**Background**
Drivers of service vehicles with a two-way radio and a laptop cradle need a place to hang the hand microphone. The product is a hang-up clip for that microphone, on a bracket that fits a corner of the cradle. The driver uses it with one hand, without looking.

The microphone weighs 200 g. On its back is a round button with a head 19 mm across and 2.3 mm thick. A central hollow in the back of the head is 6 mm across and 1 mm deep. The neck is 9 mm across, and 2 mm long on most microphones, 3 mm on some.

**Goals**
- Slide in downward with a click, hang without rattling, lift out upward.
- Take 5 to 20 N by hand each way, and hold through a 3 g bounce.
- Last 10,000 hang-ups.
- Keep its click if the microphone is pushed inward until it lands while being hung up.
- Bear 100 N downward or inward and a 50 N outward tug at the button, without lasting bend.

**Constraints**
- Room: 60 mm high, 45 mm wide, 30 mm out from the cradle.
- Mass: 80 g at most, without the cradle's screws.
- Cradle: two M4 screws, one 18 mm above the other, come from behind and need threads in the product. Midway between them in height, a lug 10 mm high stands 6 mm proud. It starts 7 mm left of the screws' line and runs outward.
- Vehicle interior: −30 to +70 °C, damp, handled daily.
- Volume: 5,000 a year.
- Cost aim: 5 dollars apiece, assembled, tools included.

---

**1. What the button and the hand ask for**

The weight is small: 0.2 × 9.81 = 2 N. The hand sets the strength, with 100 N down or inward and 50 N outward. A 3 g bounce lifts the microphone with 0.2 × 9.81 × (3 − 1) = 3.9 N, and the clip must hold that much. A hand lifting the microphone also carries its weight, so it must need at least 3.9 + 2 = 5.9 N, which lies within the 5 to 20 N asked.

The 2 mm neck limits the metal that the button hooks behind. A slot cut straight into a 2 mm bracket would leave no play, and paint would make it tighter. A 1 mm face leaves 1 mm.

Making everything from 1 mm sheet fails at the bracket (decision 2). So there are two thicknesses: a stout bracket and a thin holder, with a spring between them.

A plastic moulding with a snap finger would need a mould. Its finger would also stay bent all day at up to 70 °C and creep. I choose steel.

**2. Getting past the lug within 45 mm**

A flat plate on the cradle would foul the 6 mm lug and leave no room for screw tails. A Z-shaped bracket, with its flange outside the web, would be 39 + 20.2 − 2 = 57 mm wide. A J folds the flange behind the front plate and stays 39 mm wide.

The J is 53.5 mm high and 15 mm deep. A window 12 mm high runs through the rear bend, 7.4 mm into flange and web, and clears the lug by at least 0.8 mm, the least being at its round corners.

The inward 100 N acts 20.4 mm from the middle of the web. Beside the window 41.5 mm of height remains:
- 2 mm sheet: 2,040 / (41.5 × 2² / 6) = 74 MPa.
- 1.5 mm: about 133 MPa, almost no margin on DC01, which may yield at 140 MPa.
- 1 mm: about 300 MPa, which bends.
- 3 mm: the bracket grows from about 48 to 72 g and the product passes 80 g.

So the bracket is 2 mm DC01.

Two M4 clinch nuts give the cradle's screws 2.9 mm of thread, against 2 mm in tapped sheet. The front plate has a 9 mm opening in line with each, for the 7.9 mm nut and its press tool. The flange narrows toward the nuts, which leaves about 6 mm from each clip screw's axis to its edge, enough for a socket.

**3. Leading the button in blind**

The holder is one 1 mm strip bent four times into a bridge: top tab, upper step, raised face, lower step, bottom tab. The back of the face stands 9.4 mm off the bracket.

The head enters through a 22 mm opening in the upper step, with 1.5 mm to spare on each side. Shoulders of 5.4 mm radius lead the neck into a slot 10 mm wide and 15.4 mm deep. A centred head overlaps the slot by 4.5 mm on each side, so it cannot come out forward.

The strip is cold-rolled DC01 in temper C340, yielding at 250 MPa or more. The loads at the slot's bottom give:
- Inward, 100 N: the upper bend takes 33 N. Beside the slot's round end, 33 × 18.2 = 600 Nmm on 18.5 mm of metal is 194 MPa. Centred on the button and spread over 10 mm of the face, the same push gives about 220 MPa.
- Downward, 100 N: if the lower step took it all, 100 × 9.4 / 2 = 470 Nmm on 21.5 mm is 131 MPa. The straps beside the entry flex with it and see no more.
- Outward, 50 N, taken as a beam resting only at the screws: about 142 MPa.

Chrome suits the holder because the button rubs on it; paint would wear through.

**4. A click that does not wear out the spring**

A ball plunger would have about two turns of M6 thread in the 2 mm plate, and would need a nut and setting. A leaf spring needs neither.

The spring is 17-7PH stainless, pressed soft and then hardened, 23 mm wide and 0.25 mm thick. Its root lies flat between top tab and bracket. A ramp and a tongue leaning at 24° bring its tip to the raised face, on both sides of the slot.

Free, the tip would stand 0.5 mm into that face, which gives about 1.3 N of preload. One degree of forming error moves the tip 0.3 mm, so some preload remains.

A dome 7.4 mm across and 1.3 mm high makes the click. The passing head pushes it back 2.75 mm from its free position. With EI = 5,990 Nmm², and x²·ds summed over ramp and tongue to 1,590 mm³:
- Force: 5,990 × 2.75 / 1,590 = 10.4 N.
- Root stress: 10.4 × 15.4 / 0.24 = 667 MPa, against a yield of at least 1,310 MPa.

If a microphone with a 2 mm neck is pushed inward until it lands, the dome goes 1 mm further: 910 MPa. With a 3 mm neck it goes 2 mm further: 667 × 4.75 / 2.75 = 1,150 MPa. Full-hard 301 is a little less stiff and would see about 1,110 MPa there, but it may yield at 965 MPa and take a set; hence the 17-7PH. A 0.3 mm spring would reach about 1,380 MPa and could take a set even in this steel, so I stay at 0.25 mm.

Seated, the tip presses on the head with about 7 N, which is meant to stop rattle. The dome's highest point then lies within 0.5 mm of the button's axis and roughly 0.5 mm inside the hollow.

**5. Holding three sheets with two screws**

A bought eyelet joins spring and holder, so the clip is handled as one piece. A 3.2 mm peg, half-sheared from the tab, enters a hole in the spring and stops it turning.

The upper M3.5 screw passes through the eyelet and clamps tab, spring and bracket. The lower one, 40.5 mm below, clamps the bottom tab. That tab sits 0.25 mm further back, the spring's thickness, so both lie flat.

At 0.6 Nm a screw pulls at most about 600 / (0.2 × 3.5) = 860 N, since the nut's nylon takes part of the torque. An 11 mm washer over the 6.2 mm upper hole spreads this to a mean of 13 MPa on the paint. The nut, 6 mm across flats, reaches past that hole only at its corners, so the washer's bending has yet to be calculated. The upper nut ends 9.8 mm behind the top of the screw's head, so a 12 mm screw passes through it with 2.2 mm to spare.

**Making 5,000 a year**

- Bracket: laser cut, since a die would not pay back at this number. The front bend is made on the brake; the rear flange is folded over a mandrel because the J is narrow. Inside radii are 2 mm. It is tumbled and powder coated black, with the nuts' threads plugged.
- Holder: progressive die, which pierces, coins both 90° seats, half-shears the peg and bends. Inside radii are 1 mm. Tumbled, then chrome plated.
- Spring: blanked from soft strip; ramp and dome pressed in one stroke; trimmed, pierced, then hardened in vacuum to condition RH950. Its tightest bend has an inside radius of 2 mm, eight thicknesses; the dome's foot is rounded at 1 mm.
- Bought: eyelet, two countersunk screws, two washers, two nylon-insert nuts, two clinch nuts.

**Putting it together**

1. Press the clinch nuts into the bare bracket, then coat it.
2. Lay the spring behind the holder, its small hole over the peg.
3. Insert the eyelet from the front and roll it over.
4. Set this clip on the bracket, mouth up.
5. Fit screws, washers and lock nuts; tighten to 0.6 Nm.
6. Try click, hold and release with a gauge button.

**Check against the brief**

- Room: met, 53.5 × 39 × 25.4 mm in 60 × 45 × 30 mm.
- Mass: met, about 65 g (bracket 48, holder 10, the rest 7); I rate it at 70 g, under the limit of 80 g.
- Cradle screws and lug: met, with 2.9 mm of M4 thread at 18 mm pitch and at least 0.8 mm round the lug.
- Button fit: met, with 0.5 mm at each side of the neck.
- 100 N and 50 N loads: met by calculation, about 220 MPa at worst in the holder, against a yield of 250 MPa, and 74 MPa in the bracket's bend, against 140 MPa.
- Pushed inward: met by calculation, 910 MPa with a 2 mm neck and 1,150 MPa with a 3 mm neck, against a yield of at least 1,310 MPa. One degree of forming error adds about 70 MPa. The raised face is the only stop, so the spring's steel has to bear this.
- Hand force, 3 g hold, click and rattle: to be tested. I expect the clip to let go between 5 N oiled and 18 N on dry steel; the hand also lifts the 2 N weight. On the way in that weight helps, so the clip must resist with 7 to 22 N; I still have to work out this push from the dome's slope.
- 10,000 hang-ups: to be tested; the root cycles between about 95 and 670 MPa, but up to 910 or 1,150 MPa when pushed inward, so the test must include such hang-ups.
- Temperature and damp: to be tested.
- Cost: not costed, so the 5 dollars aren't shown. The die-free bracket and the bought fasteners serve it; the holder's die and the spring's tools count too and need quotes before release.

Two further limits: a head 3.5 mm thick would bring the spring to about 960 MPa without any push, and on a 3 mm neck pushed inward to about 1,440 MPa, where it may take a set. And the powder coat insulates the clip, so a radio that senses hang-up by earthing the button needs a ring terminal under one of the clip's nuts.

design.py (build123d, millimetres) builds the pieces and their assembly, and ends with product, the parts list, where each made piece names the folder of its shop programs. Its other words: joins: how the copies of a body hold; flexible: thin and springy; order: each copy with the way it comes from, and how far; show: about six seconds of the product at work; stands: false if it is held, hung or bolted down; mounted: what a wall, door or bench holds; set: formed after fitting; limbs: a latch, tab or flap that bends as part of its piece; carries: the load of its use; yearly: how many are made in a year; spec: the ratings, loads, sizes and flows of such a product.

FILE: design.py
"""Hang-up clip for a radio's hand microphone, on a bracket for a laptop cradle."""
from math import cos, radians, sin, sqrt, tan

from build123d import *


# Bracket: origin at the foot of its front left corner
HEIGHT, WIDTH, DEPTH = 53.5, 39, 15
PLATE_T, PLATE_BEND_R, PLATE_CORNER_R = 2, 2, 6
OUTER_R = PLATE_BEND_R + PLATE_T
NUT_X, NUT_PITCH, ACCESS_D = 13, 18, 9
NUT_ZS = [(HEIGHT + side * NUT_PITCH) / 2 for side in (-1, 1)]
FLANGE_W = NUT_X + 7.2  # an M4 clinch nut needs 6.9 from its axis to an edge
FLANGE_SHOULDER, FLANGE_SLOPE = 8, 51  # where the rear flange starts to narrow, and how steeply
FLANGE_DROP = (FLANGE_W - FLANGE_SHOULDER) * tan(radians(FLANGE_SLOPE))
WINDOW_H, WINDOW_R = 12, 2
WINDOW_REACH = 7.4  # into the web; as far into the flange
CLIP_X, CLIP_Z, SCREW_PITCH = 21.4, 46.8, 40.5  # the eyelet's axis, and the lower screw under it
SCREW_ZS = [CLIP_Z, CLIP_Z - SCREW_PITCH]

# Clinch nut for the cradle's M4 screws
NUT_THREAD, NUT_D, NUT_H, NUT_SHANK_D, NUT_SHANK_L = 4, 7.9, 2, 5.4, 0.9

# Countersunk screws DIN 965 M3.5, tightened to 0.6 Nm, with washers ISO 7093 and nylon-insert nuts
SCREW_D, THREAD_PITCH, SCREW_L = 3.5, 0.6, 12
HEAD_D, HEAD_RIM = 6.5, 0.4
RECESS_D, RECESS_W, RECESS_DEPTH = 3.9, 0.8, 2
WASHER_D, WASHER_BORE, WASHER_T = 11, 3.7, 0.8
LOCK_AF, LOCK_HEX_H, LOCK_H, LOCK_EDGE_R = 6, 2.8, 4.5, 0.8

# Eyelet
EYELET_RIM, EYELET_EDGE_R = 9.5, 0.3
EYELET_D, EYELET_T, EYELET_ROLL_D = 4.5, 0.4, 5.8  # the barrel and its rolled end
EYELET_HOLE_D = EYELET_D + 0.2

# Holder: origin on the eyelet's axis, on the back of the top tab; y up, z forward
HOLDER_T, HOLDER_BEND_R = 1, 1
TOP_Y, KNEE_Y, HEEL_Y, FOOT_Y = 4.8, -5.2, -35.3, -45.3  # top edge, first and last bend, bottom edge
BRIDGE_H, STEP_ANGLE = 9.4, 64  # from the bracket to the back of the raised face
TOP_W, TAPER, TOP_R = 36, 8, 7.5  # the blank over its sharp top corners; it narrows evenly
ENTRY_W, ENTRY_R, ENTRY_START = 22, 0.5, 3.3  # the entry starts so far down the upper step
SLOT_W, SHOULDER_R = 10, 5.4  # for the usual microphone button: neck 9, head 19 x 2.3
MOUTH_Y, SEAT_Y = -10, -20.4
PEG_X, PEG_D, PEG_H = -7.5, 3.2, 0.4
SINK_DEPTH = 0.6  # coined seats for the eyelet's funnel and the lower screw's head
TAB_SINK_D, FOOT_HOLE_D = EYELET_HOLE_D + 2 * SINK_DEPTH, HEAD_D - 2 * SINK_DEPTH
FUNNEL_D = TAB_SINK_D - 2 * sqrt(2) * EYELET_T  # the upper screw's seat in the eyelet, level with the tab's face

# Leaf spring: the holder's origin; its root is clamped flat between the top tab and the bracket
SPRING_W, SPRING_T, SPRING_TOP_Y, SPRING_CORNER_R = 23, 0.25, 4.2, 1
RISE = BRIDGE_H - SPRING_T  # from the top tab to the raised face
ROOT_Y, ROOT_R, RAMP_ANGLE, RAMP_L = -5.3, 2, 55, 3.3  # the ramp runs behind the upper step
CREST_R, TONGUE_ANGLE, PRELOAD = 4, 24, 0.5  # drawn free: the tip presses so far into the raised face
DOME_D, DOME_H, DOME_FOOT_R, DOME_FROM_TIP = 7.4, 1.3, 1, 4.3
DOME_R = (DOME_D**2 / 4 + DOME_H**2) / (2 * DOME_H)
PEG_HOLE_D = PEG_D + 0.2
PASSING, SEATED = 10, 9  # degrees that the button bends the tongue: over the dome, and with the dome in its hollow

# The bracket's holes (diameter, x, z) clear the eyelet's roll, the lower screw's cone and the peg
CLIP_HOLES = [(EYELET_ROLL_D + 0.4, CLIP_X, SCREW_ZS[0]), (FOOT_HOLE_D, CLIP_X, SCREW_ZS[1]), (PEG_D + 0.8, CLIP_X + PEG_X, CLIP_Z)]


def down(start, length, angle):
    """The point (y, z) so far down the strip, leaning forward by the angle."""
    return start[0] - length * cos(radians(angle)), start[1] + length * sin(radians(angle))


# Side views (y, z): the holder's middle plane, the spring's front face
UPPER_STEP, LOWER_STEP = (rise / sin(radians(STEP_ANGLE)) for rise in (RISE, BRIDGE_H))
KNEE, HEEL = (KNEE_Y, HOLDER_T / 2), (HEEL_Y, HOLDER_T / 2 - SPRING_T)
BROW, CHIN = down(KNEE, UPPER_STEP, STEP_ANGLE), down(HEEL, -LOWER_STEP, -STEP_ANGLE)
HOLDER_PATH = [(TOP_Y, KNEE[1]), KNEE, BROW, CHIN, HEEL, (FOOT_Y, HEEL[1])]
CREST = down((ROOT_Y, 0), RAMP_L, RAMP_ANGLE)
TIP = down(CREST, (RISE + PRELOAD - CREST[1]) / sin(radians(TONGUE_ANGLE)), TONGUE_ANGLE)
SPRING_PATH = [(SPRING_TOP_Y, 0), (ROOT_Y, 0), CREST, TIP]
DOME_PLANE = Plane((0, *down(TIP, -DOME_FROM_TIP, TONGUE_ANGLE))).rotated((-TONGUE_ANGLE, 0, 0))


def half_widths():
    """Half the holder's width at each point of its path."""
    halves = [TOP_W / 2]
    for a, b in zip(HOLDER_PATH, HOLDER_PATH[1:]):
        halves.append(halves[-1] - (Vector(b) - Vector(a)).length * tan(radians(TAPER)))
    return halves


def proud(seat_d):
    """How far a screw's head stands above a countersink of that diameter."""
    return HEAD_RIM + (HEAD_D - seat_d) / 2


def dome_foot(part, behind):
    """The edge round the dome, on the face that lies so far behind the tongue's front."""
    centre = DOME_PLANE.offset(-behind).origin
    return [edge for edge in part.edges().filter_by(GeomType.CIRCLE) if (edge.arc_center - centre).length < 0.01]


def make_bracket():
    rear = Plane.XZ.offset(-DEPTH)
    with BuildPart() as bracket:
        with BuildSketch():  # J section: front plate, web, rear flange
            with BuildLine():
                FilletPolyline((WIDTH, 0), (0, 0), (0, DEPTH), (FLANGE_W, DEPTH), radius=OUTER_R)
                offset(amount=PLATE_T, side=Side.RIGHT)
            make_face()
        extrude(amount=HEIGHT)
        fillet(bracket.edges().filter_by(Axis.Y).group_by(Axis.X)[-1], PLATE_CORNER_R)
        with BuildSketch(rear):  # the flange narrows toward its nuts
            Rectangle(FLANGE_W, HEIGHT, align=Align.MIN)
            with BuildSketch(mode=Mode.SUBTRACT) as flange:
                Polygon((0, 0), (FLANGE_SHOULDER, 0), (FLANGE_W, FLANGE_DROP), (FLANGE_W, HEIGHT - FLANGE_DROP),
                        (FLANGE_SHOULDER, HEIGHT), (0, HEIGHT), align=None)
                fillet(flange.vertices().sort_by(Axis.X)[2:], PLATE_CORNER_R)
        extrude(amount=PLATE_T, mode=Mode.SUBTRACT)
        for face, x in ((rear, 0), (Plane.YZ, DEPTH)):  # window through the rear bend
            with BuildSketch(face):
                with Locations((x, HEIGHT / 2)):
                    RectangleRounded(2 * WINDOW_REACH, WINDOW_H, WINDOW_R)
            extrude(amount=OUTER_R, mode=Mode.SUBTRACT)
        with Locations(Plane.XZ):
            with Locations(*[(NUT_X, z) for z in NUT_ZS]):
                Hole(ACCESS_D / 2, PLATE_T)  # lets the clinch nut's press tool through
                Hole(NUT_SHANK_D / 2, DEPTH)
            for d, x, z in CLIP_HOLES:
                with Locations((x, z)):
                    Hole(d / 2, PLATE_T)
    return bracket.part


def make_holder():
    edge = [(half, y) for half, (y, z) in zip(half_widths(), HOLDER_PATH[:-1])]
    with BuildPart() as holder:
        with BuildSketch(Plane.YZ):  # the bridge, from the side
            with BuildLine():
                FilletPolyline(HOLDER_PATH, radius=HOLDER_BEND_R + HOLDER_T / 2)
            trace(line_width=HOLDER_T)
        extrude(amount=TOP_W / 2, both=True)
        with BuildSketch() as outline:  # and from the front
            with BuildLine():
                side = Polyline(*[(-x, y) for x, y in edge[::-1]], *edge)
                ThreePointArc(side @ 0, (0, FOOT_Y), side @ 1)
            make_face()
            fillet(outline.vertices().group_by(Axis.Y)[-1], TOP_R)
        extrude(amount=2 * RISE, both=True, mode=Mode.INTERSECT)
        with BuildSketch(Plane((0, *KNEE)).rotated((-STEP_ANGLE, 0, 0))):  # entry for the button's head
            with Locations((0, -ENTRY_START)):
                RectangleRounded(ENTRY_W, UPPER_STEP - ENTRY_START - HOLDER_T, ENTRY_R, align=(Align.CENTER, Align.MAX))
        extrude(amount=HOLDER_T, both=True, mode=Mode.SUBTRACT)
        with BuildSketch(Plane.XY.offset(BROW[1])) as slot:  # shoulders and slot for its neck
            with Locations((0, MOUTH_Y)):
                RectangleRounded(ENTRY_W, 3 * HOLDER_T, ENTRY_R, align=(Align.CENTER, Align.MIN))
                Rectangle(SLOT_W, MOUTH_Y - SEAT_Y, align=(Align.CENTER, Align.MAX))
            fillet(slot.vertices().group_by(Axis.Y)[1].sort_by(Axis.X)[1:3], SHOULDER_R)
            with Locations((0, SEAT_Y)):
                Circle(SLOT_W / 2)
        extrude(amount=2 * HOLDER_T, both=True, mode=Mode.SUBTRACT)
        with Locations((0, 0, HOLDER_T)):
            CounterSinkHole(EYELET_HOLE_D / 2, TAB_SINK_D / 2, HOLDER_T, 90)
        with Locations((0, -SCREW_PITCH, HOLDER_T - SPRING_T)):
            CounterSinkHole(FOOT_HOLE_D / 2, HEAD_D / 2, HOLDER_T, 90)
        with Locations((PEG_X, 0, 0)):  # half-sheared peg that keys the spring
            Cylinder(PEG_D / 2, 2 * PEG_H)
        with Locations((PEG_X, 0, HOLDER_T)):  # its pit
            Hole(PEG_D / 2, PEG_H)
    return holder.part


def make_leaf_spring():
    with BuildPart() as spring:
        with BuildSketch(Plane.YZ):  # root, ramp and tongue
            with BuildLine():
                FilletPolyline(SPRING_PATH, radius=[ROOT_R, CREST_R])
                offset(amount=SPRING_T, side=Side.LEFT)
            make_face()
        extrude(amount=SPRING_W / 2, both=True)
        with BuildSketch():  # trimmed from the front
            with Locations((0, SPRING_TOP_Y)):
                RectangleRounded(SPRING_W, SPRING_TOP_Y - TIP[0], SPRING_CORNER_R, align=(Align.CENTER, Align.MAX))
        extrude(amount=2 * RISE, both=True, mode=Mode.INTERSECT)
        with BuildPart():  # the dome that clicks into the button
            with Locations(DOME_PLANE.offset(DOME_H - DOME_R)):
                Sphere(DOME_R)
            split(bisect_by=DOME_PLANE.offset(-SPRING_T))
        with Locations(DOME_PLANE.offset(DOME_H - DOME_R)):
            Sphere(DOME_R - SPRING_T, mode=Mode.SUBTRACT)
        for behind in (0, SPRING_T):
            fillet(dome_foot(spring, behind), DOME_FOOT_R + behind)
        Hole(EYELET_HOLE_D / 2)
        with Locations((PEG_X, 0, 0)):
            Hole(PEG_HOLE_D / 2)
    return spring.part


def make_eyelet():
    """As set: the rim lies on z = 0, the funnel in the tab's seat, and the barrel's end is rolled flat behind the spring."""
    grip, barrel = HOLDER_T + SPRING_T, EYELET_D / 2
    lip = EYELET_RIM / 2 - EYELET_T
    funnel_h = (lip - TAB_SINK_D / 2) * (1 - cos(radians(45)))  # above it the rim curls over and comes down square
    with BuildPart() as eyelet:
        with BuildSketch(Plane.XZ) as section:
            with BuildLine():
                wall = Polyline((EYELET_ROLL_D / 2, -grip), (barrel, -grip), (barrel, barrel - TAB_SINK_D / 2),
                                (TAB_SINK_D / 2 + funnel_h, funnel_h))
                TangentArc(wall @ 1, (lip, 0), tangent=wall % 1)
                offset(amount=EYELET_T, side=Side.LEFT)
            make_face()
            fillet(section.vertices().sort_by(Axis.X)[-1], EYELET_EDGE_R)
        revolve(axis=Axis.Z)
    return eyelet.part


def countersunk_screw():
    """Origin in the middle of the head's top face."""
    below = (Align.CENTER, Align.CENTER, Align.MAX)
    with BuildPart() as screw:
        Cylinder(HEAD_D / 2, HEAD_RIM, align=below)
        with Locations((0, 0, -HEAD_RIM)):
            Cone(SCREW_D / 2, HEAD_D / 2, (HEAD_D - SCREW_D) / 2, align=below)
        Cylinder(SCREW_D / 2, SCREW_L, align=below)
        chamfer(screw.edges().sort_by(Axis.Z)[0], THREAD_PITCH / 2)
        with BuildPart(mode=Mode.SUBTRACT):  # cross recess
            Cone(RECESS_W / 2, RECESS_D / 2, RECESS_DEPTH, align=below)
            with BuildSketch():
                Rectangle(HEAD_D, RECESS_W)
                Rectangle(RECESS_W, HEAD_D)
                RegularPolygon(2 * RECESS_W, 4)
            extrude(amount=-RECESS_DEPTH, mode=Mode.INTERSECT)
    return screw.part


def make_upper_screw():
    return countersunk_screw()


def make_lower_screw():
    return countersunk_screw()


def make_washer():
    with BuildPart() as washer:
        with BuildSketch():
            Circle(WASHER_D / 2)
        extrude(amount=WASHER_T)
        Hole(WASHER_BORE / 2)
    return washer.part


def make_lock_nut():
    with BuildPart() as nut:
        with BuildSketch():
            RegularPolygon(LOCK_AF / 2, 6, major_radius=False)
        extrude(amount=LOCK_HEX_H)
        with BuildSketch():  # the collar that holds the nylon ring
            Circle(LOCK_AF / 2 - 0.1)
        extrude(amount=LOCK_H)
        fillet(nut.edges().sort_by(Axis.Z)[-1], LOCK_EDGE_R)
        Hole(SCREW_D / 2)
    return nut.part


def make_clinch_nut():
    with BuildPart() as nut:
        with BuildSketch():
            Circle(NUT_D / 2)
        extrude(amount=NUT_H)
        with BuildSketch():
            Circle(NUT_SHANK_D / 2)
        extrude(amount=-NUT_SHANK_L)
        Hole(NUT_THREAD / 2)
    return nut.part


if __name__ == "__main__":
    clip = Location((CLIP_X, -SPRING_T, CLIP_Z), (90, 0, 0))
    nut, washer, lock_nut = make_clinch_nut(), make_washer(), make_lock_nut()
    assembly = Compound(children=[
        Location((0, 0, 0)) * make_bracket(),  # Bracket-1
        *[Location((NUT_X, DEPTH - PLATE_T, z), (90, 0, 0)) * nut for z in NUT_ZS],  # Clinch nut
        clip * make_holder(),  # Holder-1
        clip * make_leaf_spring(),  # Leaf spring-1
        clip * Location((0, 0, HOLDER_T)) * make_eyelet(),  # Eyelet-1
        clip * Location((0, 0, HOLDER_T + proud(FUNNEL_D)), 45) * make_upper_screw(),  # Upper screw-1
        clip * Location((0, -SCREW_PITCH, HOLDER_T - SPRING_T + proud(HEAD_D)), 10) * make_lower_screw(),  # Lower screw-1
        *[Location((CLIP_X, PLATE_T, z), (-90, 0, 0)) * washer for z in SCREW_ZS],  # Washer
        *[Location((CLIP_X, PLATE_T + WASHER_T, z), (-90, 0, 0)) * lock_nut for z in SCREW_ZS],  # Lock nut
    ])

FRONT, BACK = [0, -1, 0], [0, 1, 0]
SEAT = [CLIP_X, -SPRING_T - BROW[1], CLIP_Z + SEAT_Y - SLOT_W / 2]  # where the button's neck bears
product = {
    "name": "Microphone hang-up clip on a cradle bracket",
    "yearly": 5000,
    "pieces": {
        "Bracket": {"folder": "bracket", "material": "steel DC01", "finish": "black paint"},  # powder coat
        "Holder": {"folder": "holder", "material": "steel DC01", "finish": "chrome"},
        "Leaf spring": {"folder": "leaf_spring", "material": "stainless spring steel 17-7PH", "finish": "stainless steel", "flexible": True},
        "Eyelet": {"bought": f"eyelet, barrel {EYELET_D} x {EYELET_T}, rim {EYELET_RIM}, nickel-plated steel",
                   "material": "steel", "finish": "nickel", "grams": 0.3, "set": True},
        **{name: {"bought": f"countersunk screw DIN 965 M3.5 x {SCREW_L}, cross recess", "material": "steel", "finish": "zinc steel", "grams": 1,
                  "threads": [{"male": True, "d": SCREW_D, "pitch": THREAD_PITCH, "from": [0, 0, -proud(SCREW_D)], "to": [0, 0, -SCREW_L]}]}
           for name in ("Upper screw", "Lower screw")},
        "Washer": {"bought": "large or penny washer ISO7093 M3.5, 11 x 0.8, zinc steel", "material": "steel", "finish": "zinc steel", "grams": 0.5},
        "Lock nut": {"bought": "nylon-insert nut M3.5", "material": "steel", "finish": "zinc steel", "grams": 0.6,
                     "threads": [{"male": False, "d": SCREW_D, "pitch": THREAD_PITCH, "from": [0, 0, 0], "to": [0, 0, LOCK_HEX_H]}]},
        "Clinch nut": {"bought": "CLINCH M4", "finish": "black paint"},  # plated steel, powder coated with the bracket
    },
    "joins": [
        ["Clinch nut-1", "Bracket-1", "press"],  # clinched: the sheet flows into a groove under the nut's shoulder
        ["Clinch nut-2", "Bracket-1", "press"],  # clinched likewise
        ["Eyelet-1", "Holder-1", "stake"],  # one rolled end holds both sheets against the flange
        ["Eyelet-1", "Leaf spring-1", "stake"],
    ],
    "limbs": [
        {"name": "tongue", "of": "Leaf spring-1", "box": [[-SPRING_W, TIP[0] - 1, -1], [SPRING_W, ROOT_Y, RISE + 2]],
         "at": [CLIP_X, -SPRING_T, CLIP_Z + ROOT_Y], "axis": [1, 0, 0], "range": [0, PASSING]},
    ],
    "order": [
        {"put": ["Bracket-1"]},
        {"put": ["Clinch nut-1", "Clinch nut-2"], "from": FRONT, "travel": 20},
        {"group": "clip", "steps": [
            {"put": ["Holder-1"]},
            {"put": ["Leaf spring-1"], "from": BACK, "travel": 15},
            {"put": ["Eyelet-1"], "from": FRONT, "travel": 12},
        ]},
        {"put": ["@clip"], "from": FRONT, "travel": 15},
        {"put": ["Upper screw-1", "Lower screw-1"], "from": FRONT, "travel": 18},
        {"put": ["Washer-1", "Washer-2"], "from": BACK, "travel": 18},
        {"put": ["Lock nut-1", "Lock nut-2"], "from": BACK, "travel": 18},
    ],
    "show": [
        {"move": {"tongue": PASSING}, "seconds": 1.5},
        {"move": {"tongue": SEATED}, "seconds": 0.3},
        {"move": {"tongue": SEATED}, "seconds": 1.5},
        {"move": {"tongue": PASSING}, "seconds": 0.7},
        {"move": {"tongue": 0}, "seconds": 1.5},
    ],
    "carries": [{"on": ["Holder-1"], "newtons": 50}],
    "stands": False,
    "mounted": ["Bracket-1"],  # by two screws of the cradle, from behind into the clinch nuts
    "spec": {
        "size": [WIDTH, DEPTH + BRIDGE_H + HOLDER_T, HEIGHT],
        "grams": 70,
        "mates": [["Clinch nut-1", "M4"], ["Clinch nut-2", "M4"]],
        "loads": [  # a hand rams the microphone home, knocks it against the face, or tugs its cord
            {"on": "Holder-1", "newtons": 100, "way": [0, 0, -1], "at": SEAT},
            {"on": "Holder-1", "newtons": 100, "way": BACK, "at": SEAT},
            {"on": "Holder-1", "newtons": 50, "way": FRONT, "at": SEAT},
        ],
    },
}
